Recyclers and waste yards keep asking us for one machine that eats whole 200-litre steel drums, 1,200 x 800 pallets, plastic pipe and timber and leaves strips no wider than 50 mm. I want a double shaft shredder standing on its own platform, with a stair for service. Plan on 40 a year. Aim for 2 t an hour, one shift a day, under a roof but in dust and wet waste. Drum seams need at least 70 kN at a tooth tip at rated power. There will be lumps it can't cut: it should clear a jam by itself if it can, and survive if it can't.

Everything, with stair and controls, has to stand within 3.8 x 4.8 m, under 2.7 m high and under 9 t. A loader or conveyor drops in up to 400 kg at a time from one side, over a lip no higher than 2.4 m. The strips fall onto the site's own belt, which runs out sideways under the machine: 900 wide, top 600 above the floor, underside at 250. Sites give us 400 V, 50 Hz, three phases fused at 160 A.

People go up only for service, with the power locked off. Any railing post must take a 300 N push. I want emergency stops in reach from the floor and from the platform, 0.6 to 1.7 m above where the person stands. Worn teeth get changed on site with a crane, without shifting the drives. We're a plate fabrication and machining shop: no dedicated press tools or dies at this volume, and we don't cut gears.

**Design reasoning**

**How hard a hook must pull**

The 160 A fuse sets the power. A 30 kW motor draws 59 A, so two draw 118 A. If one works against a jam at 75 A, the sum is 134 A. Two 37 kW motors scale to 73 A each, and the same jam makes 93 + 73 = 166 A, which is over the fuse. So it is 2 x 30 kW, six-pole, 980 rpm.

One 60 kW motor with timing gears between the shafts would save a reducer. But then one shaft can take the whole torque in a jam, and the shafts can't reverse separately. I give each shaft its own drive.

A belt step of 355/200 and a 36.9:1 reducer give 65.6:1, so the shafts turn at 14.9 rpm. Torque is 292 Nm x 65.6 x 0.92, about 17.5 kNm. On a 450 mm cutter that is 17.5 / 0.225 = 78 kN at the hook. A 520 cutter would grip a drum better but leaves only 67 kN. The dropped load of 400 kg weighs only 3.9 kN, but falling 0.6 m from a 2.4 m lip onto the cutters it brings 2.3 kJ. What that blow does to rotors and bearings has to be worked out before release.

Each shaft carries 13 cutters 40 thick, with three hooks each. That makes 14.9 x 3 x 26 x 60, about 70,000 hook passes an hour, so 2 t/h needs 29 g a pass. The shafts stand 350 apart. Hooks clear the opposite 244 mm spacers by 3 mm, and neighbouring cutters pass with 1 mm at each side. Four hook settings, combined with turning a cutter on its hexagon, stagger the hooks so that at most two on a rotor strike at the same angle.

**What happens when it can't cut**

A current relay trips at 75 A, which is 75/59 x 17.5 = 22 kNm. The controller then stops, reverses and tries again, and gives up with an alarm after the third jam in a minute. A relay can't absorb the motor's inertia when a hook stops dead, so a friction torque limiter sits in the reducer's pulley. Two linings pressed with 17 kN slip at 2 x 0.3 x 17,000 x 0.072, about 740 Nm, or roughly 26 kNm at the rotor.

That 26 kNm sizes the rotor. One hook then takes 116 kN. In the middle of the 1,348 mm between bearings this bends the shaft with 39 kNm, about 170 MPa in a hexagon 130 across flats. At the drive end, counting only the 90 mm core between the key seats, shear is 182 MPa. Quenched and tempered 42CrMo4 yields at about 550 in this size, or 318 in shear, so it carries a single jam. Fatigue at the key seats and shoulders is still to be calculated.

Keys under the cutters lose. Two keys 40 long and bearing 6.4 deep would see 26,000,000 / 65 / (2 x 40 x 6.4), about 780 MPa, if one cutter took the jam. On the hexagon's six flats, where the pressure peaks at the corners, it is 26,000,000 / (2 x 40 x 32²), about 320.

Both rotors are located in their bearings at the same end. Located at opposite ends, 40 K of warming would move the cutters 1,348 x 0.000012 x 40 = 0.65 mm toward each other, out of a 1 mm gap.

**Fitting the drives on the deck**

The reducer's case reaches 245 mm behind its output shaft. With shafts 350 apart, two cases side by side would overlap by 140, so one drive stands at each end. A motor in line with each reducer would put the ends at 1,390 + 140 + 705 = 2,235 from the middle. With the cabinet beyond one end, that makes 5.2 m. Belts let me fold each motor back beside its reducer, and the deck is 3,600 long. The motors slide 55 in and 30 out to fit and tension the belts.

Deck height comes from the site's belt: 600 to its top, 60 clear, 450 for the knee braces, 100 for the beams and 10 of plate make 1,220. Legs and beams are 100 mm square tube with 5 mm walls.

**A head that opens from above**

One-piece end walls would be simpler, but the rotors would have to come out endways through the drives. I split the end walls at shaft height. With hopper, bearing bridges and upper bulkheads off, its housings unbolted and the coupling chain open, a rotor lifts straight out and its reducer stays put. Bulkhead and bearing wall stand 35 mm apart, so what passes the bulkhead doesn't press on the bearing seal.

Strips that wrap round a spacer are peeled off by fingers 3 mm away from it. Short fingers stand 5 mm from the cutters. A one-piece comb would be scrapped for one broken tooth, so there are 52 single fingers in 450 HB wear steel, wedged to the side walls by clamp rails.

For mass, each side wall is a 30 mm plate with flanges and ribs 50 deep, about 220 kg. A solid plate 80 thick would weigh 480.

The hopper opens to 1,290 x 1,320 for a pallet. Its feed side stays low, and screens 230 high stop waste going over the other three.

**Making 40 a year**

Platform, hopper, stair and guards are sawn, laser-cut or punched, folded where needed, and welded. Sills, reducer seats and motor slides are machined after welding, because welding would pull finished faces out of line. Cutters are D2, profiled from plate, hardened, ground and wire-cut; 1,040 a year don't justify forging dies. Bearing housings and reducer pulleys are sand castings, which need only patterns. Bulkheads and bearing walls are bored as closed pairs, so that the split bores come out round.

Motors, reducers, chain couplings, torque limiters, belts, 22224 roller bearings, seals and switchgear are bought.

The platform comes first, and the two plates that narrow its discharge are bolted in. The head is built beside it as an open box; the rotors are lowered in, the upper end walls close it, and it goes onto its sills over two pins and is held by ten M20 bolts. Reducers, couplings, motors, belts and guards follow, then hopper, stair, railings and the deck's stop post, and last the cabinet and wiring.

**Checked against the brief**

- Strips up to 50 wide: met, 40 to 42 by geometry. Length is not controlled.
- 2 t/h, and gripping whole drums and pallets: to be tested.
- 70 kN at the tip: met, 78.
- Jams: reversal and slip torque to be tested.
- 3.8 x 4.8 x 2.7 m: met, about 3.4 x 4.35 x 2.39, with the motor conduit's bow. The wider feed side will make 3.62 of the 3.4.
- Stair: missed. It rises 244 on a going of 201, about 50 degrees, and ISO 14122 allows a stair 45. It must be laid out flatter within the 3.8 m, perhaps along the deck.
- Dust and wet waste: missed at the cabinet. The motors are IP55, but the roof fan's opening has only a wire guard and needs a hooded filter.
- 9 t: met. It is specified at 7.9 t without oil. That is my tally of the pieces drawn, which leaves 1.1 t for those to come, so the first one gets weighed.
- Lip at 2.4 m: met, 2,155 mm, and 2,320 at the railing still to come. Whether a loader reaches 590 in over that is to be checked.
- Site belt: it fits and catches what drops straight, but keeping arms from the cutters is missed. There is 1,150 between the legs, braces start at 660 and the low ties end at 180. The cutters spread the strips over 1,066, so about 85 at each edge would fall past a 900 belt. Two sloping plates, 1,116 apart at the top, narrow the fall to 800 and end 60 above the belt. Whether long strips pass them, and flung ones stay on the belt, is to be tested. The cutters turn only 755 above the belt and an arm reaches 850, so a tunnel must run on from the plates along the belt until they are out of reach. Its length and its fit to the site's belt have to be worked out. A wheeled bin can't roll in over those ties.
- 160 A: met when running, with 118, or 150 if both shafts reach the jam limit. Starting peaks against the site's fuse are to be tested.
- Railing push: met by calculation for strength. A post alone sees 300 x 1,076 / 1,206 = 268 MPa in S355, and its two M8 bolts about 8.2 kN each, of a proof load of 21. But it would bend 39 mm, and ISO 14122-3 allows 30: unless the rails prove to share enough of the push, the tube must be larger. With the rails 78 lower it would see 248, but the top rail would end at 1,022, under the usual 1,100.
- Stops: heights met, 785 above the floor on the cabinet door and 960 above the deck. Reach is missed in part. The floor has only the stop on the cabinet, at one end of the machine. The deck has one, about 1.9 m from the stair head and out of reach from behind the hopper. More are needed: on the floor at the far end and both sides, on the deck by the stair and behind the hopper.
- Cutter change by crane with the drives in place: met, as the coupling hubs stand 10 apart.

Weak spots remain. Three sides of the deck have a top rail at 1,100, a middle rail and a toe board 105 high, but the feed side has no railing. At the back the toe board dips to 25 for a width of 100, where the front motor's conduit crosses it. The same rails and toe board must close the feed side, at 2,320 still under the loader's 2.4 m. On today's edge they would leave only 287 beside the hopper's rim, so that side of the deck must grow by 220. The hopper's lip there is only 935 above the deck, so nobody may be up there while it runs, and the site must fence the hopper and discharge. The stair needs a self-closing gate at its foot, as the reducer blocks the swing at its head, with a safety switch that stops both shafts. They have no brake: if their measured run-down outlasts the climb, the gate must lock as well. The main switch takes three padlocks, sits on the cabinet's side facing the platform, with about 100 mm in front of its handle, and is worked from the front corner. The cabinet is too narrow to stand unanchored, so its four soles are bolted down before wiring. A finger on the joint between two bays needs two clamp rails off. The limiters need a monthly check: below about 630 Nm they slip before the jam relay trips. A jam could then burn the linings unseen, so each rotor needs a speed sensor that stops its motor when the rotor lags.

Not yet in the model that follows, and each holds up its release:

- tunnel along the belt
- extra emergency stops
- wider feed side with its railing, and switched gate
- speed sensors
- flatter stair
- filter over the cabinet's fan

design.py (build123d, millimetres) builds the pieces and their assembly, and ends with product, the parts list, where each made piece names the folder of its shop programs. Its other words: bodies: what moves as one, the first standing still; joins: how the copies of a body hold; joints: a tree, each at 0 in the pose drawn; stops: copies that meet at the end of a range; couples: gears, screws, belts and cables; cables: drawn only; order: each copy with the way it comes from, and how far; show: about six seconds of the product at work; bends: pressed aside as the other moves; carries: the load of its use; yearly: how many are made in a year; spec: the ratings, loads, sizes and flows of such a product; drives: what moves each axis; tools: tool points with their payload; harnesses: wires and cables with their ends, holds and runs, cut to length; fills: oil, gas, sand, potting or vacuum in a vessel, not drawn. Part 1 of 7:

FILE: design.py
"""Double shaft shredder on a platform, 2 x 30 kW.

x points to the stair and y along the shafts. The near drive (y < 0) turns the front shaft;
the far drive and the rear shaft are the same pieces, turned half round about z.
"""
from math import acos, asin, atan2, cos, degrees, dist, hypot, pi, prod, radians, sin, sqrt, tan

from build123d import *


UP = (Align.CENTER, Align.CENTER, Align.MIN)
DOWN = (Align.CENTER, Align.CENTER, Align.MAX)
SIDES = (-1, 1)

# Platform
DECK_W, DECK_L, DECK_T, DECK_Z = 2050, 3600, 10, 1220
TUBE, TUBE_WALL, TUBE_R = 100, 5, 8
BRACE = 80  # depth of the 100 x 80 tube
FOOT_T, ANCHOR_PLATE, ANCHOR_PITCH, ANCHOR_HOLE = 10, 170, 130, 14
FRAME_TOP = DECK_Z - DECK_T
BEAM_UNDER = FRAME_TOP - TUBE
TIE_TOP = 180
LEG_X, LEG_END_Y, LEG_MID_Y = (DECK_W - TUBE) / 2, (DECK_L - TUBE) / 2, 625
CROSS_L, OUTER_L, MIDDLE_L = 2 * LEG_X - TUBE, LEG_END_Y - LEG_MID_Y - TUBE, 2 * LEG_MID_Y - TUBE
DRIVE_BEAMS_Y = (1020, 1160, 1340)  # under the motor's rails and the pedestal's webs
BRACE_RISE = BEAM_UNDER - TIE_TOP
SIDE_BRACE_ANGLE = degrees(atan2(BRACE_RISE, OUTER_L))
END_BRACE_ANGLE, END_BRACE_TOP_X = 33, 850
KNEE = 450
GUSSET_T, GUSSET_REACH, GUSSET_HEEL, GUSSET_H = 6, 215, 110, 210
WALK_W, WALK_L, WALK_Y = 248, 2050, -75
TREAD_T, LUG_L, LUG_W, LUG_H, LUG_PITCH = 3, 28, 4, 1.5, 50  # chequer pattern, embossed
SILL_W, SILL_H = 80, 75
# Two sloping plates narrow the discharge to the site's belt; bend and foot are given from their bolts
DEFLECTOR_W, DEFLECTOR_T, DEFLECTOR_BEND, DEFLECTOR_FOOT = 900, 5, -40, (163, -498)
DEFLECTOR_PAD_L, DEFLECTOR_PAD_T, DEFLECTOR_BOLTS = 850, 12, [(x, 0) for x in (-375, -125, 125, 375)]
DEFLECTOR_Y, DEFLECTOR_Z = DEFLECTOR_PAD_T - MIDDLE_L / 2, BEAM_UNDER + TUBE / 2
CLAMP_W, CLAMP_L, CLAMP_H, CLAMP_BORE, SMALL_CLAMP_W, SMALL_CLAMP_H = 70, 30, 54, 38, 44, 34  # DIN 3015, for the conduits

# Cutting head
HEAD_L, HEAD_H = 1340, 570
HEAD_Z = DECK_Z + SILL_H
AXIS_Z, HEAD_TOP = HEAD_Z + HEAD_H / 2, HEAD_Z + HEAD_H
CHAMBER_W, CHAMBER_L = 960, 1110
WALL_T, FLANGE_W, FLANGE_T, MID_FLANGE_T, RIB_T = 30, 50, 25, 30, 20
WALL_X = CHAMBER_W / 2 + WALL_T  # outer face
FLANGE_X = WALL_X + FLANGE_W / 2
RIB_H = (HEAD_H - MID_FLANGE_T) / 2 - FLANGE_T
BAY, BOLT_PITCH = 354, 180
BULKHEAD_T, END_PLATE_T, WALL_SEAT = 30, 50, 3  # both are let into the side walls
END_PLATE_W = CHAMBER_W + 2 * WALL_SEAT
BULKHEAD_Y, END_PLATE_Y = (CHAMBER_L + BULKHEAD_T) / 2, (HEAD_L - END_PLATE_T) / 2
RIBS_Y = [(k - 1.5) * BAY for k in range(4)]
COMB_BOLTS_Y = [(k - 2.5) * BOLT_PITCH for k in range(6)]
COMB_BOLTS_Z = (-212, -54, 54, 212)
END_BOLTS_Z = (-230, -140, -50, 50, 140, 230)
WALL_BOLT_L, RAIL_BOLT_L = 50, 40  # M16, for clamp rails and end plates, and for the finger rails
DOWEL_Z, DOWEL_D, DOWEL_L, DOWEL_SHANK, DOWEL_LAND = -185, 16, 50, 22, 5
DOWEL_THREAD, DOWEL_THREAD_L = 8, 12  # every pin is drawn by its thread
DOWEL_PRESS, DOWEL_PLAY = 0.03, 0.01  # shank p6 and head g6, in holes reamed H7
FOOT_BOLTS_Y = (-(BULKHEAD_Y + END_PLATE_Y) / 2, -BAY, 0, BAY, (BULKHEAD_Y + END_PLATE_Y) / 2)
FOOT_DOWEL_X = 400  # a pin under each bearing plate keeps the head in line, and leaves the side walls free to slide off
HOPPER_BOLTS_Y = [(k - 3.5) * BOLT_PITCH for k in range(8)]
HOPPER_BOLTS_X = (-200, 200)
LIFTING_X = (-400, 400)  # threads for eye bolts
TIE_SCREWS_X, TIE_SCREW_L, TIE_SCREW_SINK = (-350, 0, 350), 300, (33, 21)  # M20; the end walls are split at the shafts, so the rotors lift out
LINER_W, LINER_T, LINER_JOINT, LINER_GAP = 900, 20, 1, 2
LINER_SCREWS, LINER_SINK_D = [(-410, 60), (-340, 245), (0, 245), (340, 245), (410, 60)], 28  # M12, ISO 10642

# Rotors, all
SHAFT_RPM, SHAFT_TORQUE = 14.9, 17500  # N m: 30 kW at 980 rpm, through 65.6 : 1 at 92%
SHAFT_X, HEX_AF, HEX_PLAY, HEX_ROUND_D, HEX_CORNER_R = 175, 130, 0.1, 145, 8
CUTTERS, CUTTER_D, CUTTER_T = 13, 450, 40
HOOKS, HOOK_ROOT_R, HOOK_BACK_R, HOOK_RAKE, GULLET_R, HOOK_STEP = 3, 177, 192, 6, 16, 15
SPACER_D, SPACER_T = 244, 42
STACK_PITCH = CUTTER_T + SPACER_T
STACK_START = -CUTTERS * STACK_PITCH / 2 + (SPACER_T - CUTTER_T) / 4  # each cutter faces the middle of a spacer
STACK_END = STACK_START + CUTTERS * STACK_PITCH
DISC_D, DISC_T = 290, 20
SLEEVE_D, SLEEVE_L, BULKHEAD_BORE = 170, 92, 172
PULLER_GROOVE = SLEEVE_D - 14, 14, 26  # diameter, from, to: a puller draws the sleeve here, and the sleeve pushes the bearing's inner ring
COLLAR_D, COLLAR_T = 145, 10
SLEEVE_NOSE = (SLEEVE_D, SLEEVE_L - 8), (SLEEVE_D - 5, SLEEVE_L - 2), (COLLAR_D + 4, SLEEVE_L - 2)  # leads the seals on, and clears the bearing's cage
SLIDE_FIT = 0.05
BEARING_BORE, BEARING_OD, BEARING_B, BEARING_EDGE, ROLLER_D, ROLLERS = 120, 215, 58, 2.1, 22.8, 18  # 22224
JOURNAL_D = BEARING_BORE + 0.035  # n6, so that the inner rings don't creep under the cutting shocks
SLEEVE_BORE = JOURNAL_D + SLIDE_FIT
BEARING_SEAT_D = BEARING_OD + 0.03  # H7, so that the far ends' outer rings follow the shafts as they warm
STACK_NUT_OD, STACK_NUT_FACE, STACK_NUT_B = 155, 142, 24  # M120 x 2
HEX_START, HEX_END = STACK_START - DISC_T, STACK_END + DISC_T - 4  # the free sleeve never bottoms on the hexagon
SEAT_END, THREAD_START, JOURNAL_END, STACK_THREAD_PITCH, SHOULDER_R = 706, 711, 740, 2, 2
DRIVE_D, DRIVE_END, SHRINK_FIT = 110, 930, 0.16  # v6: the hubs go on hot; their grip alone carries 31 kNm, more than the torque limiter passes
SEAL_LAND_D, HUB_SHOULDER_R = 115, 1  # the hub stops against the land that the outer seal runs on
CENTRE_THREAD, CENTRE_DEPTH, CENTRE_CONE_D, CENTRE_CONE_L = 24, 50, 34, 8  # DIN 332 D, also for eye bolts
KEY_W, KEY_H, KEY_L, KEY_SHAFT_DEPTH, KEY_HUB_DEPTH = 28, 16, 140, 10, 6.4  # DIN 6885
HOUSING_D, HOUSING_FLANGE_D, HOUSING_FLANGE_T, HOUSING_OUT, HOUSING_PCD = 260, 330, 22, 45, 295
BORE_LEAD_IN = HOUSING_D + 4, 2  # diameter, depth
# Both rotors are located in the near housings, so they grow the same way as they warm. Each of these bearings lies between a thin and a thick ring,
# which are ground at assembly until the cutters stand in the middle of their gaps. The far bearings have no rings, and float by as much.
THIN_RING_T, THICK_RING_T = 3, 4
HOUSING_SHOULDER = SLEEVE_L - HEX_START - THIN_RING_T - HEAD_L / 2  # from the bearing plate's outer face
GREASE_GROOVE, GREASE_WAY_D, NIPPLE_THREAD_L = (BEARING_OD + 4, 1, 15), 6, 9  # groove: diameter, from, to
NIPPLE_REACH, NIPPLE_SLOT = 60, 16  # the drive ends are greased from above the coupling guard
CAP_FLANGE_T, CAP_D, CAP_H, CAP_ROOM_D, CAP_ROOM_H, CAP_PCD = 14, 205, 46, 180, 30, 238
CAP_NOSE = HOUSING_SHOULDER + THIN_RING_T + BEARING_B + THICK_RING_T - HOUSING_OUT
ABUTMENT_D = 196  # bears on the outer ring only
INNER_SEAL, OUTER_SEAL, SEAL_BACK_GAP = (SLEEVE_D, 200, 15), (SEAL_LAND_D, 140, 12), 3  # DIN 3760
O_RING, O_RING_GROOVE = (210, 3), (210.2, -6, -1.85)  # bore, cord; diameter, from, to
V_RING_H, V_RING_BODY, V_RING_W, V_RING_GRIP = 8, 9, 12, 2  # VA-170; it is stretched over the sleeve
SEAL_PLATE_D, SEAL_PLATE_T, SEAL_PLATE_PCD = 250, 4, 230
# Combs: a finger faces each spacer and a short finger each cutter; neither reaches over the rotor
FINGER_T, FINGER_GAP, FINGER_WRAP = 38, 3, (10, -55)
SHORT_FINGER_T, SHORT_FINGER_GAP, SHORT_FINGER_WRAP = STACK_PITCH - FINGER_T - 0.2, 5, (0, -10)
FINGER_BACK, FINGER_END_W, FINGER_NOTCH_R = CHAMBER_W / 2 - SHAFT_X, 40, 8
FINGER_DROP, FINGER_RELIEF = 80, 1  # a finger sinks this far along the finger rails, and then has room to come off them
FINGER_RAIL_W, FINGER_RAIL_T, FINGER_RAIL_L, RAIL_SLOT_DEPTH, FINGER_PLAY = 50, 25, 1080, 5, 0.4
CLAMP_RAIL_W, CLAMP_RAIL_L, CLAMP_RAIL_NOSE = 80, 2 * BOLT_PITCH - 2, 30  # one to each bay of the wall
CLAMP_RAIL_BEVEL, CLAMP_RAIL_LAND, CLAMP_RAIL_HEEL, CLAMP_RAIL_RELIEF = 30, 5, 15, 1.5
WALL_GROOVE_L, WALL_GROOVE_R = 1100, 8  # all rails are let into the wall, which takes their thrust; their bolts only pull
RAIL_GROOVE_W, RAIL_GROOVE_DEPTH, HEEL_GROOVE_W, HEEL_GROOVE_DEPTH = FINGER_RAIL_W + 0.1, 10, 20, 5

# Chain coupling
HUB_D, HUB_L, HUB_GAP = 190, 160, 10
HUB_PULLERS, HUB_PULLER_DEPTH, HUB_OIL_PORT = [(0, -75), (0, 75)], 40, (13.2, 14)  # M20, and G1/4 to float the hub off on oil
CHAIN_PITCH, CHAIN_TEETH, CHAIN_ROLLER, CHAIN_ROW, CHAIN_TOOTH_W, CHAIN_PLATE_H = 50.8, 18, 28.6, 58.5, 28.4, 46
CHAIN_R = CHAIN_PITCH / 2 / sin(radians(180 / CHAIN_TEETH))
CASING_D, CASING_W, CASING_WALL, CASING_NECK_D, CASING_L, CASING_LUG_T = 350, 136, 4, 215, 184, 15
CASING_SCREWS, CASING_JOINT = [(124, -80), (124, 80)], 1  # the halves grip the hubs before their joint is shut
CASING_NIPPLE_R, CASING_BOSS = 145, (22, 6)  # diameter, height

# Reducer, about its output shaft
REDUCER_Y, REDUCER_W, REDUCER_BODY_W, REDUCER_WALL = 1250, 280, 204, 11
REDUCER_BACK, REDUCER_FRONT, REDUCER_UNDER, REDUCER_OVER = -245, 515, 250, 245
REDUCER_FLANGE_T, REDUCER_END_T = 30, 60
REDUCER_BOLTS = [(x, y) for x in (-150, 190, 425) for y in (-121, 121)]
REDUCER_DOWELS, REDUCER_EYES = [(-100, -121), (370, 121)], [(x, y) for x in (-215, 485) for y in (-118, 118)]
OIL_LITRES, OIL_LEVEL, SIGHT_THREAD = 15, -25, 33
# Inside the reducer, from the output on
REDUCER_STAGES = ((280, 63, 17), (190, 61, 19), (125, 59, 19))  # centre distance, teeth of wheel and pinion; all case-hardened and ground
INPUT_REACH, SLOW_SHAFT_DROP = 437, 75  # the two lay shafts lie under and over the line from output to input
OIL_ROOM_R, OIL_ROOM_FRONT, INPUT_ROOM_D = 232, 465, 84
WHEEL_HUB_D, WHEEL_RIM_D, WHEEL_WEB_T = 190, 370, 40
SLOW_AXIS, INPUT_AXIS = (sqrt(REDUCER_STAGES[0][0] ** 2 - SLOW_SHAFT_DROP ** 2), -SLOW_SHAFT_DROP), (INPUT_REACH, 0)
LAY_SPAN, (_, MIDDLE_CENTRES, FIRST_CENTRES) = dist(SLOW_AXIS, INPUT_AXIS), [stage[0] for stage in REDUCER_STAGES]
LAY_ANGLE = asin(SLOW_SHAFT_DROP / LAY_SPAN) + acos((LAY_SPAN ** 2 + MIDDLE_CENTRES ** 2 - FIRST_CENTRES ** 2) / (2 * LAY_SPAN * MIDDLE_CENTRES))
REDUCER_AXES = [(0, 0), SLOW_AXIS, (SLOW_AXIS[0] + MIDDLE_CENTRES * cos(LAY_ANGLE), SLOW_AXIS[1] + MIDDLE_CENTRES * sin(LAY_ANGLE)), INPUT_AXIS]
REDUCER_RATIO = prod(wheel / pinion for _, wheel, pinion in REDUCER_STAGES)
GEAR_FACES, HELIX_ANGLE, PRESSURE_ANGLE, BACKLASH = ((-88, 24), (26, 88), (-25, 20)), 12, 20, 0.1  # backlash in modules
GEAR_BEARINGS = {"Output": (120, 180, 28), "Slow shaft": (80, 140, 33), "Fast shaft": (50, 90, 23), "Input": (35, 72, 23), "Nose": (70, 110, 20)}  # NJ, ISO 15
WALL_BEARING_AT, NOSE_BEARING_AT, NOSE_D = 92, 186, 135
GEAR_BEARING_SEATS = [(name, k, s * WALL_BEARING_AT) for k, name in enumerate(("Output", "Slow shaft", "Fast shaft")) for s in (-1, 1)]
GEAR_BEARING_SEATS += [("Input", 3, -WALL_BEARING_AT), ("Nose", 3, NOSE_BEARING_AT)]  # kind, shaft, inner face
GEAR_SEALS = {"Output": ((120, 150, 12), 0, -REDUCER_W / 2), "Input": ((70, 90, 10), 3, 228)}  # DIN 3760 size, shaft, outer face
NOTCH_W, NOTCH_H, NOTCH_DEPTH, PLUG_Y, PLUG_Z = 180, 95, 40, 60, 200
COVER_T, BREATHER_X = 20, -95
PEDESTAL_T = AXIS_Z - REDUCER_UNDER - DECK_Z - BRACE
PEDESTAL_BACK, PEDESTAL_FRONT = -205, 455
PEDESTAL_WEB_T = 10  # the webs close the tubes and lead the reducer's torque into the beams
PEDESTAL_TUBE_L = REDUCER_W - 2 * PEDESTAL_WEB_T
PEDESTAL_TUBES_X = (PEDESTAL_BACK + TUBE / 2, (PEDESTAL_BACK + PEDESTAL_FRONT) / 2, PEDESTAL_FRONT - TUBE / 2)

# Motor, IEC 225M, about its shaft shoulder
MOTOR_X, SHOULDER_Y = 575, 1480
MOTOR_H, MOTOR_A, MOTOR_B, MOTOR_C, MOTOR_K, MOTOR_FOOT_T, MOTOR_FOOT_X = 225, 356, 311, 149, 18.5, 28, 205
MOTOR_AC, MOTOR_LB, MOTOR_CORE_D, COWL_L, COWL_R = 445, 705, 390, 255, 70
STUB_D, STUB_L, STUB_SHOULDER_D, STUB_THREAD_L = 60, 140, 70, 42
STUB_KEY_W, STUB_KEY_H, STUB_KEY_L, STUB_KEY_TOP = 18, 11, 125, 34  # DIN 6885
BOX_OUT, BOX_UP, BOX_BACK, BOX_SIZE, BOX_WALL = 335, 25, 215, 180, 5  # terminal box, on the outer side
MOTOR_GLAND_OUT, MOTOR_EYE_BACK, MOTOR_EYE_UP = 292, 350, 245
RAIL_INNER, RAIL_OUTER, SLIDE_T, RAIL_CAP_T, LUG_T = 310, 880, 45, 6, 20
T_SLOT, T_LIP, T_HEAD_W, T_HEAD_H, T_WINDOW, T_BOLT_L = 18, 17, 30, 13, 30, 63  # DIN 650 T-slot 18
T_WINDOW_SIZE = T_HEAD_W + 12, T_HEAD_W + 2, 5
RAIL_H, JACK_L = TUBE + SLIDE_T, 130
MOTOR_RAILS_Y = (MOTOR_C - SHOULDER_Y, MOTOR_C + MOTOR_B - SHOULDER_Y)
MOTOR_Z = DECK_Z + RAIL_H + MOTOR_H

# Belt drive, ISO 4183 SPB
SMALL_PULLEY_D, LARGE_PULLEY_D = 200, 355
GROOVES, GROOVE_PITCH, GROOVE_W, GROOVE_OVER, GROOVE_UNDER, GROOVE_ANGLE, PULLEY_W = 6, 19, 14, 3.5, 14, 38, 120
PULLEY_HUB_D, PULLEY_HUB_L, PULLEY_WEB_T, PULLEY_RIM_T, WEB_HOLE_D, WEB_FILLET = 105, 142, 26, 12, 30, 12
END_WASHER_D, END_WASHER_T, LOCK_WASHER = 78, 10, (30.7, 21.4, 3.4)
BELT_MIDDLE = PULLEY_HUB_L - PULLEY_W / 2
BELT_SLACKEN, BELT_TIGHTEN = 55, 30  # the motor slides in to lay a new belt on, and out as it stretches
BELT_TAKE_UP, SLOT_MIDDLE = BELT_SLACKEN + BELT_TIGHTEN, (BELT_SLACKEN - BELT_TIGHTEN) / 2
INPUT_X = SHAFT_X + INPUT_REACH
BELT_CENTRES = hypot(INPUT_X + MOTOR_X, MOTOR_Z - AXIS_Z)

# Torque limiter in the reducer's pulley: it slips above the jam relay's 22 kNm and under the chain coupling's 29
SLIP_TORQUE, JAM_TORQUE = 740, 26000  # N m at the pulley and at the rotor: two linings of mu 0.3 at a radius of 72, pressed with 17 kN
LIMITER_D, LIMITER_BARREL_D, LIMITER_FLANGE_T, LIMITER_BUSH_D, LIMITER_PLAY = 180, 90, 14, 100, 0.1
LINING_T, LINING_SEAT_D, LINING_SEAT_T, THRUST_PLATE_T, THRUST_LUG = 5, LIMITER_D + 6, 20, 10, (4, 10)  # lug: depth, width
DISC_SPRING_BORE, DISC_SPRING_T, DISC_SPRING_FREE, DISC_SPRING_H = 92, 4.8, 11, 9  # DIN 2093 C 180
LIMITER_NUT_D, LIMITER_NUT_B = 120, 22  # M90 x 2
BUSH_PRESS, LINING_WEAR = 0.05, 3
PULLEY_SPIGOT_D, PULLEY_SPIGOT_L, WEB_HOLES_PCD = 335, 14, 235  # the spigot is the lathe's grip

# Guards
SHEET = 2
GUARD_X0, GUARD_X1, GUARD_FRONT, GUARD_BACK, GUARD_H, GUARD_R = -740, 865, 1690, 1482, 570, 275
GUARD_L, GUARD_D = GUARD_X1 - GUARD_X0, GUARD_FRONT - GUARD_BACK
GUARD_X, GUARD_Y = (GUARD_X0 + GUARD_X1) / 2, (GUARD_FRONT + GUARD_BACK) / 2
CLEAT_H, CLEAT_T, GUARD_PLAY = 25, 10, 3  # the guard lies against a cleat at one end only, and its other screws have slots
GUARD_SCREWS_X = [(k - 2) * 390 for k in range(5)]
GUARD_SCREWS_Y = (0, 80)
TOP_CLEAT_Z = GUARD_H - SHEET - CLEAT_H / 2
TOP_CLEAT_SCREWS = [(x, TOP_CLEAT_Z) for x in GUARD_SCREWS_X[1:-1]]  # they tie the guard's back to its band
HOOD_X0, HOOD_X1, HOOD_H, HOOD_L, HOOD_FOOT, HOOD_Y = -8, 415, 585, 432, 35, 888  # coupling guard
HOOD_SEAM, HOOD_SEAM_SCREWS = HOOD_H - 35, [(y, HOOD_H - 22) for y in (-170, 70)]  # the hood laps over its inner wall
HOOD_SCREWS = [(x, y) for x in (HOOD_X0 - 20, HOOD_X1 + 20) for y in (-170, 70)]
SHAFT_GAP = 5  # between a guard and what turns in it
NECK_HOLE, HOOD_SLOT = PULLEY_HUB_D + 2 * SHAFT_GAP, BEARING_BORE + 2 * SHAFT_GAP
SLOT_COVER_SCREWS = [(140, 0), (180, 0)]  # from the motor's axis
FILLER_W, FILLER_H, FILLER_SCREWS = HOOD_SLOT - 4, AXIS_Z - DECK_Z - HOOD_SLOT / 2, [(-40, 22), (40, 22)]

# Hopper: half sizes inside
HOPPER_T, HOPPER_FLANGE_T, RIM_W, RIM_T = 5, 12, 55, 8
THROAT_X, THROAT_Y, MOUTH_X, MOUTH_Y, RIM_LAP = 465, 530, 645, 660, 2
FLARE_Z, FLARE_H, SCREEN_H = HEAD_TOP + HOPPER_FLANGE_T, 270, 230
SIDE_RIBS_Y, END_RIBS_X = (-410, 0, 410), (-395, 0, 395)
SHACKLE_HOLE, SHACKLE_HOLES = 16, [(-440, 0), (440, 0)]

# Stair and railings
STAIR_Y, STAIR_W, STAIR_BACK, LANDING_NOSE = -1170, 720, 1060, 1268
RISERS, GOING, STRINGER_T, STRINGER_RUN, STRINGER_HEAD = 5, 201, 8, 222, 85
RISE, STAIR_TOE, TREAD_L = DECK_Z / RISERS, LANDING_NOSE + RISERS * GOING, STAIR_W - 2 * STRINGER_T
TREAD_W, TREAD_LIP, TREAD_UPSTAND, TREAD_SETBACK, LANDING_LIP = 190, 20, 13, 8, 100
LANDING_PAD_T, LANDING_BOLTS = 15, [(y, z) for y in (-250, 250) for z in (-40, -80)]
LANDING_W = LANDING_NOSE - DECK_W / 2 - LANDING_PAD_T
BEARER_W = 100  # a channel closes each tread into a box, behind its lip
BASE_L, BASE_ANGLE, POST_ANGLE, ANGLE_T = 1160, 35, 35, 4
PIPE_D, PIPE_WALL, COPE_EAR = 25, 4, 5  # the wall, for a push of 300 N on any post
RAILING_H, MID_RAIL_H, RAILING_R = 1088, 598, 85
POST_X, POST_Y, BACK_POST_Y = 1000, 1775, 1730
PAD_W, PAD_L, SHOE_W, SHOE_L, SHOE_HEEL, CORNER_REACH = 40, 86, 50, 110, 17, 68
PAD_T = 12
TOE_T, TOE_LOW, TOE_TOP = 4, 5, 105  # toe boards: thickness, and edges above the deck
TOE_DIP_W, TOE_DIP_H = 100, 25  # the front motor's conduit crosses the back one here
POST_BOLTS = {"Post pad": [(-28, 0), (28, 0)], "Post shoe": [(35, 0), (75, 0)], "Corner plate": [(50, 0), (0, 50)]}  # M8, from the post
HANDRAIL_X0, HANDRAIL_X1, HANDRAIL_TOP, HANDRAIL_R, HANDRAIL_SLOPE, HANDRAIL_MID = 1080, 2220, 2210, 115, 49, 1890

# Emergency stop at hand height, at the far corner of the hopper's low side; lid and head stand proud of the hopper, in sight from the stair
STATION_SIZE, STATION_H, STATION_BASE_H, STATION_WALL, STATION_FLOOR, STATION_CONTACTS = 68, 53, 27, 2.5, 4, 35
STATION_X, STATION_Z, STATION_OFFSET, STATION_SCREWS = MOUTH_X + RIM_W - STATION_BASE_H, DECK_Z + 960, 20, [(-25, -25), (25, 25)]
STOP_PLATE, STOP_PLATE_T, STOP_POST_D, STOP_POST_WALL = 72, 6, 30, 3
STOP_POST_X, STOP_POST_Y, STOP_FOOT, STOP_FOOT_T, STOP_FOOT_Y = 345, 755, (110, 56), 10, -10  # the foot is set off to clear the motor
STOP_FOOT_BOLTS = [(i * 40, STOP_FOOT_Y + j * 14) for i in SIDES for j in SIDES]
STOP_CABLE_D, STOP_CONDUIT_D, CABLE_GLAND_THREAD, SMALL_GLAND_THREAD, SMALL_GLAND_X = 6.4, 14, 12, 20, -60

# Cabinet: x across its front, y into it
CABINET_AT, CABINET_TURN = (390, -2245, 0), 84
CAB_W, CAB_D, CAB_H, CAB_FLOOR = 600, 320, 1180, 60
STILE, CAB_RAIL, LIP = 40, 36, 15
CAB_SIDE_H = CAB_H - SHEET - CAB_FLOOR
CAB_MID = CAB_FLOOR + CAB_SIDE_H / 2
OPENING_W, OPENING_H = CAB_W - 2 * STILE, CAB_SIDE_H - 2 * CAB_RAIL
DOOR_GAP, DOOR_WASHER_T, DOOR_D, DOOR_SWING = 3, 1.6, 30, 109
DOOR_LIP, DOOR_LIP_SETBACK, DOOR_SEAL_T, DOOR_SEAL_SQUEEZE = 12, 48, 6, 0.3  # foam of 6 kPa, so the latch pulls 100 N
REBATE = DOOR_D + DOOR_SEAL_T * (1 - DOOR_SEAL_SQUEEZE)
DOOR_W, DOOR_H = OPENING_W - 2 * DOOR_GAP, OPENING_H - 2 * DOOR_WASHER_T - 0.3
PIVOT_X, PIVOT_Y, PIVOT_HOLE, WELD_NUT_PILOT = 10 - DOOR_W / 2, 10, 8.2, 1
LATCH_DEPTH = REBATE + SHEET + 4
LATCH_BARREL, LATCH_CUT_OUT = (22, 20), (22.5, 20.2)  # diameter and flats of the usual quarter-turn cut-out
CAB_FOOT_TOP, CAB_FOOT_SOLE, CAB_FOOT_T = 78, 58, 3
CAB_SOLE_T, CAB_ANCHOR, CAB_ANCHOR_HOLE = 5, (26, 26), 12  # a sole in each foot takes a floor anchor M10
DEVICE_HOLE, BUTTON_TRAVEL, STOP_TRAVEL = 22.3, 4, 5  # IEC 60947-5-1
DEVICES_X, DEVICES_Z = [70 * k - 117 for k in range(4)], (910, 857, 785)
LAMPS = [(x, z) for z in DEVICES_Z[:2] for x in DEVICES_X[1:3]]
GREEN_BUTTONS = [(x, DEVICES_Z[1]) for x in DEVICES_X[::3]] + [(x, DEVICES_Z[2]) for x in DEVICES_X[1:3]]
RED_BUTTON, STOP_BUTTON, LATCH_AT = (DEVICES_X[0], DEVICES_Z[2]), (DEVICES_X[3], DEVICES_Z[2]), (205, 640)
AMMETERS, AMMETER_FACE, AMMETER_BODY = [(-108, 1046), (-108, 961)], (86, 48), (80, 42)
VOLTMETER_AT, VOLTMETER_FACE, VOLTMETER_BODY = (85, 1033), 82, 76
METER_CLAMP_T, CONTACTS_DEPTH, LAMP_DEPTH, AMMETER_DEPTH, VOLTMETER_DEPTH = 10, 52, 42, 70, 50
BEACON_AT, BEACON_D, BEACON_BASE_H, BEACON_H, BEACON_PCD = (-215, 170), 90, 50, 152, 60
BEACON_FOOT_D, BEACON_FOOT_H, BEACON_RIBS_Z = 16, 4, range(74, 115, 8)
FAN_AT, FAN_SIZE, FAN_T, FAN_PITCH, FAN_BORE = (0, 175), 80, 25, 71.5, 76
EYE_PAD_W, EYE_PAD_L, EYE_PAD_T = 40, 80, 12  # they lead the eye bolts' pull into the sides
ROOF_EYES = [(s * ((CAB_W - EYE_PAD_W) / 2 - SHEET), CAB_D / 2) for s in SIDES]
# Inside the cabinet, all
BACK_SCREWS_X, BACK_SCREWS_Z = (CAB_W - STILE) / 2, [(k - 2) * 265 for k in range(5)]
GASKET_T, GASKET_GAP, GASKET_SPACER_D, BACK_STRIP_H = 3, 2, 12, 13
STRIP_TAB, STRIP_NUTS = 24, [(x, -BACK_STRIP_H / 2) for x in (-75, 75)]
GASKET_SEAT = CAB_D - SHEET - GASKET_GAP
PLATE_W, PLATE_H, PLATE_T, PLATE_Z, PLATE_STANDOFF = 490, 960, 2.5, 683, 15
PLATE_STUDS = [(x, PLATE_Z + z) for x in (-195, 195) for z in (-465, 465)]
GLANDS_X, GLANDS_Z, GLAND_THREAD, GLAND_BORE, SUPPLY_CABLE_D = (-120, 0, 190), 105, 50, 38, 36
FILTER_AT, FILTER_CUT_OUT, FILTER_FACE, FILTER_MAT, FILTER_MAT_T = (GLANDS_X[2] / 2, 138), 92, 112, 86, 10
BREAKER_AT, BREAKER_SIZE, BREAKER_POLES, BREAKER_HOLES, BREAKER_GRIP = (GLANDS_X[2], 600), (105, 160, 86), 35, 110, 34
# The main switch's handle stands at hand height at the front edge of the side, and works the breaker by a push-pull cable
ISOLATOR_Y, ISOLATOR_Z, ISOLATOR_PLATE, ISOLATOR_PLATE_T, ISOLATOR_GRIP, ISOLATOR_SCREWS = 55, 1020, 90, 10, 4, [(-32, -32), (32, 32)]
ISOLATOR_SQUARE, SWITCH_DRIVE, SWITCH_DRIVE_T, SWITCH_ROTOR_D = 8, 80, 30, 24
SWITCH_CABLE_D, SWITCH_NIPPLE_D, SWITCH_NIPPLE_L, OPERATOR_NIPPLE = 8, 12, 15, (60, 104)
LINK_W, LINK_T, LINK_H, LINK_LAP, LINK_HOLE, LINK_WASHER = 20, 5, 38, 20, 10, (18, 8.4, 2)  # copper bars from the breaker to the line contactor
CABLE_CLEAT_AT, CABLE_CLEAT_BORE = (BREAKER_AT[0], 310), 14
POWER_H, POLE_PITCH, REVERSER_PITCH, STARTERS_X = 40, 22, 80, (-150, 15)  # the power wires run this high over the plate
DIN_W, DIN_H, DIN_SEAT = 35, 7.5, 5.5  # EN 60715
DIN_LENGTHS, DIN_START = {"Long": 430, "Short": 325, "Overload": 250}, -195
COIL_SUPPLY_AT, COIL_SUPPLY_SIZE, COIL_SUPPLY_CORE = (103, 394), (78, 96, 100), 44  # the control transformer
COIL_SUPPLY_SCREWS = [(i * 32, j * 41) for i in SIDES for j in SIDES]
CONTACTOR_EAR_T, CONTACTOR_EARS = 3, [(x, s * y) for x, y in ((-41, 55), (REVERSER_PITCH + 29, 30)) for s in SIDES]
LINE_ROW, LINE_CONTACTOR_EARS, SECOND_CLAMP_H = 780, [(i * 45.5, j * 30) for i in SIDES for j in SIDES], 65
CONTROL_ROW, BREAKER_ROW, CONTACTOR_ROW, TRANSFORMER_ROW, OVERLOAD_ROW, TERMINAL_ROW = 1025, 770, 570, 465, 390, 255
FEED_TOP, FEED_PITCH = BREAKER_ROW + 135, 10  # the motor breakers' feeds lie side by side from this level down
FEED_CLAMP_AT, FEED_CLAMP_SCREWS = (-55, FEED_TOP - FEED_PITCH), [(0, -25), (0, -41)]
RISER_X, RISER_W, RISER_H, RISER_ENDS = -220, 40, 60, (250, 1140)
DUCT_START, DUCT_WALL, DUCT_SLOT, DUCT_PITCH, DUCT_GAP = RISER_X + RISER_W / 2, 1.2, 4, 12, 16
DUCTS = {"Top duct": (1122, 430, 30, 60), "Control duct": (928, 430, 30, 60),  # level, length, width, height
         "Coil duct": (675, 330, 25, 25), "Sensor duct": (318, 330, 25, 25)}
FIXING_INSET = 10
DOOR_SWITCH_X, DOOR_SWITCH_Y, SHELF_H, SHELF_W, SHELF_D, SENSOR_SIZE, SENSOR_HOLES, MAGNET_STUDS = 190, 32, 65, 50, 36, (36, 26, 13), (-11, 11), (-27, 27)
BODY_EARTH_AT, DOOR_EARTH_AT, BACK_EARTH_AT, FRAME_EARTH_X = (110, 190), (-100, 480), (-210, 130), -580
EARTH_FLANGE, TIE_MOUNT, TIE_MOUNT_H = 6, 28, 6
EARTH_ROW, EARTH_BAR, EARTH_BAR_SCREWS, INNER_EARTH_AT = 212, (370, 15, 16), [(-70, 0), (70, 0)], (-178, 95)

# Fasteners by thread: pitch, across flats, bolt head, nut, washer outside and thickness, clearance hole
PITCH = {4: 0.7, 5: 0.8, 6: 1, 8: 1.25, 10: 1.5, 12: 1.75, 16: 2, 20: 2.5, 24: 3}
FLATS = {4: 7, 6: 10, 8: 13, 10: 16, 12: 18, 16: 24, 20: 30}
HEAD = {6: 4, 8: 5.3, 10: 6.4, 12: 7.5, 16: 10, 20: 12.5}
NUT = {4: 3.2, 6: 5.2, 8: 6.8, 16: 14.8}
WASHER = {16: (30, 3), 20: (37, 3)}
FLANGE_HEAD = {16: (21, 14.4, 35, 2.4)}  # across flats, height, flange and its edge
SUNK_HEAD = 2.24  # diameters
CLINCH_HOLE, CLINCH_BODY = {5: 6.35, 6: 8.65}, {5: (8.7, 2), 6: (11, 4)}
CLEAR = {4: 4.5, 5: 5.5, 6: 6.6, 8: 9, 10: 11, 12: 13.5, 16: 17.5, 20: 22}


# ---------------------------------------------------------------- shared features

def polar(r, angle):
    return r * cos(radians(angle)), r * sin(radians(angle))


def angle_of(start, end):
    return degrees(atan2(end[1] - start[1], end[0] - start[0]))


def circle_of(pcd, count, start=0):
    return [polar(pcd / 2, start + 360 * k / count) for k in range(count)]


def square_of(pitch, at=(0, 0)):
    return [(at[0] + i * pitch / 2, at[1] + j * pitch / 2) for i in SIDES for j in SIDES]


def heading(origin, turn, rise=0):
    return Location(origin, (0, 0, turn)) * Rot(0, -rise, 0)


def fixings(length):
    return FIXING_INSET - length / 2, length / 2 - FIXING_INSET


HOUSING_BOLTS, CAP_SCREWS, SEAL_PLATE_SCREWS = circle_of(HOUSING_PCD, 8, 22.5), circle_of(CAP_PCD, 6), circle_of(SEAL_PLATE_PCD, 4, 45)
HOUSING_PUSH_OFFS, CAP_PUSH_OFFS = circle_of(HOUSING_PCD, 2), circle_of(CAP_PCD, 2, 90)
BREAKER_SCREWS = [(i * BREAKER_POLES / 2, j * BREAKER_HOLES / 2) for i in SIDES for j in SIDES]


def outline(points, plane=Plane.XY):
    with BuildSketch(plane) as sketch:
        with BuildLine():
            Polyline(*points, close=True)
        make_face()
    return sketch.sketch


def folded(points, t, plane=Plane.XY, radius=None):
    """Section of a sheet that is folded along this middle line; the inner radius is t unless given."""
    line = [Vector(*p) for p in points]
    ways = [(b - a).normalized() for a, b in zip(line, line[1:])]
    left, right, corners = [], [], []
    for p, a, b in zip(line, ways[:1] + ways, ways + ways[-1:]):
        out = Vector(-a.Y - b.Y, a.X + b.X) * (t / 2 / (1 + a.dot(b)))
        left.append(p + out)
        right.append(p - out)
        if turn := a.cross(b).Z:
            corners += [(p + out, (radius or t) + t * (turn < 0)), (p - out, (radius or t) + t * (turn > 0))]
    with BuildSketch(plane) as section:
        add(outline(right + left[::-1]))
        for corner, r in corners:
            fillet(section.vertices().sort_by_distance(corner)[0], r)
    return section.sketch


def block(x, y, z, mode=Mode.ADD):
    """A box between two values of each coordinate."""
    with Locations((sum(x) / 2, sum(y) / 2, sum(z) / 2)):
        Box(abs(x[1] - x[0]), abs(y[1] - y[0]), abs(z[1] - z[0]), mode=mode)


def boss(d, z0, z1, at=((0, 0),), plane=Plane.XY, mode=Mode.ADD):
    """Cylinders square to a plane, between two heights above it."""
    with Locations(*[plane.location * Pos(x, y, (z0 + z1) / 2) for x, y in at]):
        Cylinder(d / 2, abs(z1 - z0), mode=mode)


def drill(d, depth, at=((0, 0),), plane=Plane.XY):
    boss(d, 0, -depth, at, plane, Mode.SUBTRACT)


def tap(d, depth, at, plane):
    """Blind threads, with the core hole three pitches deeper."""
    drill(d, depth, at, plane)
    drill(d - PITCH[d], depth + 3 * PITCH[d], at, plane)


def half_section(profile):
    """Through (diameter, z) points; a corner may go on with fillet or chamfer and its size."""
    with BuildSketch(Plane.XZ) as section:
        add(outline([(d / 2, z) for d, z, *_ in profile]))
        for d, z, *eased in profile:
            if eased:
                ease, size = eased
                ease(section.vertices().sort_by_distance((d / 2, z))[0], size)
    return section.sketch


def turned(profile, mode=Mode.ADD):
    revolve(half_section(profile), Axis.Z, mode=mode)


def turned_ring(outside, bore, t, edge=0.5):
    with BuildPart() as piece:
        turned([(d, z, chamfer, edge) for d, z in ((bore, 0), (outside, 0), (outside, t), (bore, t))])
    return piece.part


def hexagon(flats, z0, z1, mode=Mode.ADD):
    extrude(outline(circle_of(flats / cos(radians(30)), 6), Plane.XY.offset(z0)), z1 - z0, dir=(0, 0, 1), mode=mode)


def plate(length, width, t, *holes):
    """A plate or flat bar on z = 0, with through holes given as (diameter, places)."""
    with BuildPart() as piece:
        Box(length, width, t, align=UP)
        for d, places in holes:
            drill(d, t, places, Plane.XY.offset(t))
    return piece.part


def profiled(points, t, *holes):
    with BuildPart() as piece:
        extrude(outline(points), t, dir=(0, 0, 1))
        for d, places in holes:
            drill(d, t, places, Plane.XY.offset(t))
    return piece.part


def ring(outside, bore, t):
    with BuildPart() as piece:
        Cylinder(outside / 2, t, align=UP)
        Cylinder(bore / 2, t, align=UP, mode=Mode.SUBTRACT)
    return piece.part


def box_tube(length, depth=TUBE, start=0, end=0):
    """Hollow section along x, its underside on z = 0 from x = 0 to length. A mitre leans that end's top toward +x."""
    with BuildPart() as tube:
        with BuildSketch(Plane.YZ.offset(-2 * depth)):
            with Locations((0, depth / 2)):
                RectangleRounded(TUBE, depth, TUBE_R)
                RectangleRounded(TUBE - 2 * TUBE_WALL, depth - 2 * TUBE_WALL, TUBE_R - TUBE_WALL, mode=Mode.SUBTRACT)
        extrude(amount=length + 4 * depth)
        cuts = [(x + z * tan(radians(mitre)), z) for x, mitre, z in ((0, start, -1), (length, end, -1), (length, end, depth + 1), (0, start, depth + 1))]
        extrude(outline(cuts, Plane.XZ), TUBE, both=True, mode=Mode.INTERSECT)
    return tube.part


def angle_bar(length, leg, mitred=False):
    """Equal angle along x with its heel on the axis and its legs along y and z."""
    with BuildPart() as bar:
        extrude(outline([(0, 0), (leg, 0), (leg, ANGLE_T), (ANGLE_T, ANGLE_T), (ANGLE_T, leg), (0, leg)], Plane.YZ), length / 2, both=True)
        if mitred:
            extrude(outline([(-length / 2, 0), (length / 2, 0), (0, length / 2)]), leg, both=True, mode=Mode.INTERSECT)
    return bar.part


def bent_pipe(points, radius, d=PIPE_D, wall=PIPE_WALL):
    """Round tube in the xz plane; it starts upward."""
    with BuildPart() as pipe:
        with BuildLine(Plane.XZ) as path:
            FilletPolyline(*points, radius=radius)
        with BuildSketch(Plane((points[0][0], 0, points[0][1]))):
            Circle(d / 2)
            Circle(d / 2 - wall, mode=Mode.SUBTRACT)
        sweep(path=path.wire())
    return pipe.part


def coped_pipe(span, slope=0):
    """Railing tube along x, notched for two posts that stand span apart and lean by slope."""
    length = span / cos(radians(slope))
    with BuildPart() as pipe:
        with BuildSketch(Plane.YZ.offset(-PIPE_D)):
            Circle(PIPE_D / 2)
            Circle(PIPE_D / 2 - PIPE_WALL, mode=Mode.SUBTRACT)
        extrude(amount=length + 2 * PIPE_D)
        with Locations(Location((length / 2, 0, 0), (0, -slope, 0))):
            Box(span - 2 * COPE_EAR, 2 * PIPE_D, 2 * length, mode=Mode.INTERSECT)
        with Locations(*[Location((x, 0, 0), (0, -slope, 90)) for x in (0, length)]):
            Cylinder(PIPE_D / 2, 6 * PIPE_D, mode=Mode.SUBTRACT)
    return pipe.part


def chequer(places):
    """Embosses crossed lugs in a tread plate whose top is z = 0."""
    with BuildPart(mode=Mode.PRIVATE) as lug:
        with BuildSketch():
            Rectangle(LUG_L + 2 * LUG_H, LUG_W + 2 * LUG_H)
        extrude(amount=LUG_H, taper=45)
    for z, mode in ((0, Mode.ADD), (-TREAD_T, Mode.SUBTRACT)):
        with Locations(*[Location((x, y, z), (0, 0, turn)) for x, y, turn in places]):
            add(lug.part, mode=mode)


def lugs(columns, rows, at=(0, 0)):
    return [(at[0] + (i - (columns - 1) / 2) * LUG_PITCH, at[1] + (j - (rows - 1) / 2) * LUG_PITCH, 45 if (i + j) % 2 else -45)
            for i in range(columns) for j in range(rows)]


# ---------------------------------------------------------------- platform

# Railings: name, kind, place with y pointing off the deck, half length, bays
RAILINGS = (("near railing", "End", Location((0, -POST_Y, DECK_Z), (0, 0, 180)), POST_X, 2),
            ("far railing", "End", Location((0, POST_Y, DECK_Z)), POST_X, 2),
            ("back railing", "Back", Location((-POST_X, 0, DECK_Z), (0, 0, 90)), BACK_POST_Y, 4))


def bay_starts(half, bays):
    return [half * (2 * k / bays - 1) for k in range(bays)]


def railing_feet(at, half, bays):
    """Piece and place under each post, the two ends first; at the open side of the deck the ends stand on corner plates."""
    ends = [at * heading((s * half, 0, 0), 90 + 90 * s) for s in SIDES]
    feet = [("Corner plate", heading(end.position, 180 if end.position.Y > 0 else 90)) if end.position.X > 0 else ("Post shoe", end) for end in ends]
    return feet + [("Post pad", at * Pos(x, 0)) for x in bay_starts(half, bays)[1:]]


def make_leg():
    return box_tube(FRAME_TOP - FOOT_T)


def make_cross_beam():
    return box_tube(CROSS_L)


def make_outer_beam():
    return box_tube(OUTER_L)


def make_middle_beam():
    return box_tube(MIDDLE_L)


# Braces: length, depth and the two mitres
SIDE_BRACE = hypot(OUTER_L, BRACE_RISE), BRACE, SIDE_BRACE_ANGLE, SIDE_BRACE_ANGLE - 90
END_BRACE = BRACE_RISE / sin(radians(END_BRACE_ANGLE)), BRACE, END_BRACE_ANGLE - 90, END_BRACE_ANGLE - 90
KNEE_BRACE = hypot(KNEE, KNEE), BRACE, 45, -45


def make_side_brace():
    return box_tube(*SIDE_BRACE)


def make_end_brace():
    return box_tube(*END_BRACE)


def make_knee_brace():
    return box_tube(*KNEE_BRACE)


def make_gusset():
    return profiled([(0, 0), (GUSSET_REACH, 0), (GUSSET_REACH, TUBE), (GUSSET_HEEL, GUSSET_H), (0, GUSSET_H)], GUSSET_T)


def make_leg_sole():
    return plate(TUBE, TUBE, FOOT_T, (10, [(0, 0)]))  # with a vent


def make_anchor_plate():
    return plate(ANCHOR_PLATE, ANCHOR_PLATE, FOOT_T, (ANCHOR_HOLE, square_of(ANCHOR_PITCH)), (10, [(0, 0)]))


def pipe_clamp(width, height, bore):
    """The conduit runs along y. The weld plate on top is drawn in one with the plastic halves, which are bolted on after painting"""
    with BuildPart() as clamp:
        Box(width, CLAMP_L, height)
        boss(bore, -CLAMP_L, CLAMP_L, plane=Plane.XZ, mode=Mode.SUBTRACT)
        boss(10, -height / 2 - 4, -height / 2, [(s * (width / 2 - 9), 0) for s in SIDES])
    return clamp.part


def make_conduit_clamp():
    return pipe_clamp(CLAMP_W, CLAMP_H, CLAMP_BORE)


def make_small_conduit_clamp():
    return pipe_clamp(SMALL_CLAMP_W, SMALL_CLAMP_H, STOP_CONDUIT_D)


DECK_THREADS = [tuple((foot * Pos(*bolt)).position)[:2] for _, _, *railing in RAILINGS for name, foot in railing_feet(*railing) for bolt in POST_BOLTS[name]]
DECK_THREADS += [(s * x, s * (y - HOOD_Y)) for x, y in HOOD_SCREWS + [(SHAFT_X + u, v - HOOD_L / 2 - SHEET) for u, v in FILLER_SCREWS] for s in SIDES]
DECK_THREADS += [(STOP_POST_X + x, STOP_POST_Y + y) for x, y in STOP_FOOT_BOLTS]


def make_deck():
    with BuildPart() as deck:
        with BuildSketch():
            RectangleRounded(DECK_W, DECK_L, TUBE_R)
            RectangleRounded(CHAMBER_W, MIDDLE_L, 10, mode=Mode.SUBTRACT)  # discharge
        extrude(amount=-DECK_T)
        drill(8, DECK_T, DECK_THREADS)  # M8
        drill(SMALL_GLAND_THREAD, DECK_T, [(STOP_POST_X, STOP_POST_Y)])  # M20 x 1.5, under the stop post
    return deck.part


WALK_LUGS = lugs(WALK_L // LUG_PITCH, WALK_W // LUG_PITCH)


def make_walk_plate():
    with BuildPart() as walk:
        Box(WALK_L, WALK_W, TREAD_T, align=DOWN)
        chequer(WALK_LUGS)
    return walk.part


SILL_THREADS, SILL_THREAD_DEPTH = [((SILL_W - FLANGE_W) / 2, y) for y in FOOT_BOLTS_Y], 38
FOOT_DOWELS, FOOT_DOWEL_DEPTH = [(FOOT_DOWEL_X, 0)], DOWEL_L / 2 + 4

def make_side_sill():
    with BuildPart() as sill:
        Box(SILL_W, HEAD_L, SILL_H, align=DOWN)
        tap(20, SILL_THREAD_DEPTH, SILL_THREADS, Plane.XY)
    return sill.part


def make_end_sill():
    with BuildPart() as sill:
        Box(CHAMBER_W, END_PLATE_T, SILL_H, align=UP)
        drill(DOWEL_D, FOOT_DOWEL_DEPTH, FOOT_DOWELS, Plane.XY.offset(SILL_H))
    return sill.part


def make_pedestal_tube():
    return box_tube(PEDESTAL_TUBE_L, BRACE)


def make_pedestal_web():
    return plate(PEDESTAL_FRONT - PEDESTAL_BACK, PEDESTAL_WEB_T, BRACE)


def make_pedestal_plate():
    with BuildPart() as top:
        block((PEDESTAL_BACK, PEDESTAL_FRONT), (-REDUCER_W / 2, REDUCER_W / 2), (-PEDESTAL_T, 0))
        drill(20, PEDESTAL_T, REDUCER_BOLTS)  # M20
        drill(DOWEL_D, PEDESTAL_T, REDUCER_DOWELS)
    return top.part


def make_motor_rail():
    return box_tube(RAIL_OUTER - RAIL_INNER, BRACE)


def make_motor_slide():
    length = RAIL_OUTER - RAIL_INNER
    with BuildPart() as slide:
        block((0, length), (-BRACE / 2, BRACE / 2), (-SLIDE_T, 0))
        block((0, length), (-T_SLOT / 2, T_SLOT / 2), (-T_LIP, 0), Mode.SUBTRACT)
        block((0, length), (-T_HEAD_W / 2, T_HEAD_W / 2), (-T_LIP - T_HEAD_H, -T_LIP), Mode.SUBTRACT)
        with BuildSketch():  # the T-bolts drop in here
            with Locations((T_WINDOW, 0)):
                RectangleRounded(*T_WINDOW_SIZE)
        extrude(amount=-T_LIP - T_HEAD_H, mode=Mode.SUBTRACT)
    return slide.part


def make_rail_cap():
    return plate(BRACE, RAIL_H, RAIL_CAP_T)


def make_jack_lug():
    top = RAIL_H + 40
    return profiled([(-BRACE / 2, 0), (BRACE / 2, 0), (BRACE / 2, RAIL_H), (20, top), (-20, top), (-BRACE / 2, RAIL_H)], LUG_T,
                    (16, [(0, RAIL_H + MOTOR_FOOT_T / 2)]))  # M16


def make_deflector_pad():
    return plate(DEFLECTOR_PAD_L, CLEAT_H, DEFLECTOR_PAD_T, (10, DEFLECTOR_BOLTS))  # M10


def make_deflector():
    """Its upright edge bears on the pad at y = 0; the rest slopes in over the belt."""
    mid = DEFLECTOR_T / 2
    with BuildPart() as deflector:
        extrude(folded([(mid, CLEAT_H / 2), (mid, DEFLECTOR_BEND), DEFLECTOR_FOOT], DEFLECTOR_T, Plane.YZ), DEFLECTOR_W / 2, both=True)
        drill(CLEAR[10], DEFLECTOR_T, DEFLECTOR_BOLTS, Plane.XZ)
    return deflector.part


def make_long_cleat():
    return plate(GUARD_L - 2 * SHEET - 4 * GUARD_PLAY, CLEAT_H, CLEAT_T, (8, [(x, 0) for x in GUARD_SCREWS_X]))  # M8


def make_short_cleat():
    return plate(GUARD_D - 2 * SHEET - 2 * CLEAT_T, CLEAT_H, CLEAT_T, (8, [(y, 0) for y in GUARD_SCREWS_Y]))  # M8


# ---------------------------------------------------------------- stair and railings

HANDRAIL_PEAK = HANDRAIL_TOP - HANDRAIL_R + HANDRAIL_R * tan(radians(45 + HANDRAIL_SLOPE / 2))  # where post and rail would meet
HANDRAIL_FALL = (HANDRAIL_X1 - HANDRAIL_X0) * tan(radians(HANDRAIL_SLOPE))
HANDRAIL_PAD_Z, HANDRAIL_SHOE_Z = DECK_Z - PAD_W / 2, 70
HANDRAIL_BOLTS = [(HANDRAIL_X0 + x, HANDRAIL_PAD_Z) for x, _ in POST_BOLTS["Post pad"]] + [(HANDRAIL_X1 - x, HANDRAIL_SHOE_Z) for x, _ in POST_BOLTS["Post shoe"]]


def make_stringer():
    neck_z, back = DECK_Z - STRINGER_HEAD, HANDRAIL_X0 - PAD_L / 2
    heel = STAIR_TOE - STRINGER_RUN
    points = [(heel, 0), (STAIR_TOE, 0), (LANDING_NOSE, DECK_Z), (back, DECK_Z), (back, neck_z), (heel - neck_z * GOING / RISE, neck_z)]
    return profiled([(x - STAIR_BACK, z) for x, z in points], STRINGER_T, (8, [(x - STAIR_BACK, z) for x, z in HANDRAIL_BOLTS]))  # M8


def tread_lugs(width):
    return lugs(int(width - 30) // LUG_PITCH, TREAD_L // LUG_PITCH, (-width / 2, 0))


def tread_plate(width, back_lip):
    """Its nose lies on x = 0 and its top on z = 0; the back lip stands up, or hangs down if negative."""
    mid = TREAD_T / 2
    with BuildPart() as tread:
        extrude(folded([(-mid, -TREAD_LIP), (-mid, -mid), (mid - width, -mid), (mid - width, back_lip)], TREAD_T, Plane.XZ), TREAD_L / 2, both=True)
        chequer(tread_lugs(width))
    return tread.part


def make_tread():
    return tread_plate(TREAD_W, TREAD_UPSTAND)


def make_landing():
    with BuildPart() as landing:
        add(tread_plate(LANDING_W, -LANDING_LIP))
        drill(CLEAR[10], TREAD_T, LANDING_BOLTS, Plane.YZ.offset(TREAD_T - LANDING_W))
    return landing.part


def make_landing_pad():
    return plate(TREAD_L - 4, LANDING_LIP, LANDING_PAD_T, (10, [(y, z + LANDING_LIP / 2) for y, z in LANDING_BOLTS]))  # M10


def make_tread_bearer():
    """About the nose of its tread."""
    floor, (back, front) = TREAD_T / 2 - TREAD_LIP, [(s * (BEARER_W - TREAD_T) - TREAD_W) / 2 for s in SIDES]
    with BuildPart() as bearer:
        extrude(folded([(back, -TREAD_T), (back, floor), (front, floor), (front, -TREAD_T)], TREAD_T, Plane.XZ), TREAD_L / 2, both=True)
    return bearer.part


def make_base_side():
    return angle_bar(BASE_L, BASE_ANGLE, mitred=True)


def make_base_end():
    return angle_bar(TREAD_L, BASE_ANGLE, mitred=True)


def make_base_floor():
    return plate(BASE_L - 4 * ANGLE_T, TREAD_L - 4 * ANGLE_T, TREAD_T)


def make_stair_post():
    return angle_bar(DECK_Z - TREAD_T - BASE_ANGLE, POST_ANGLE)
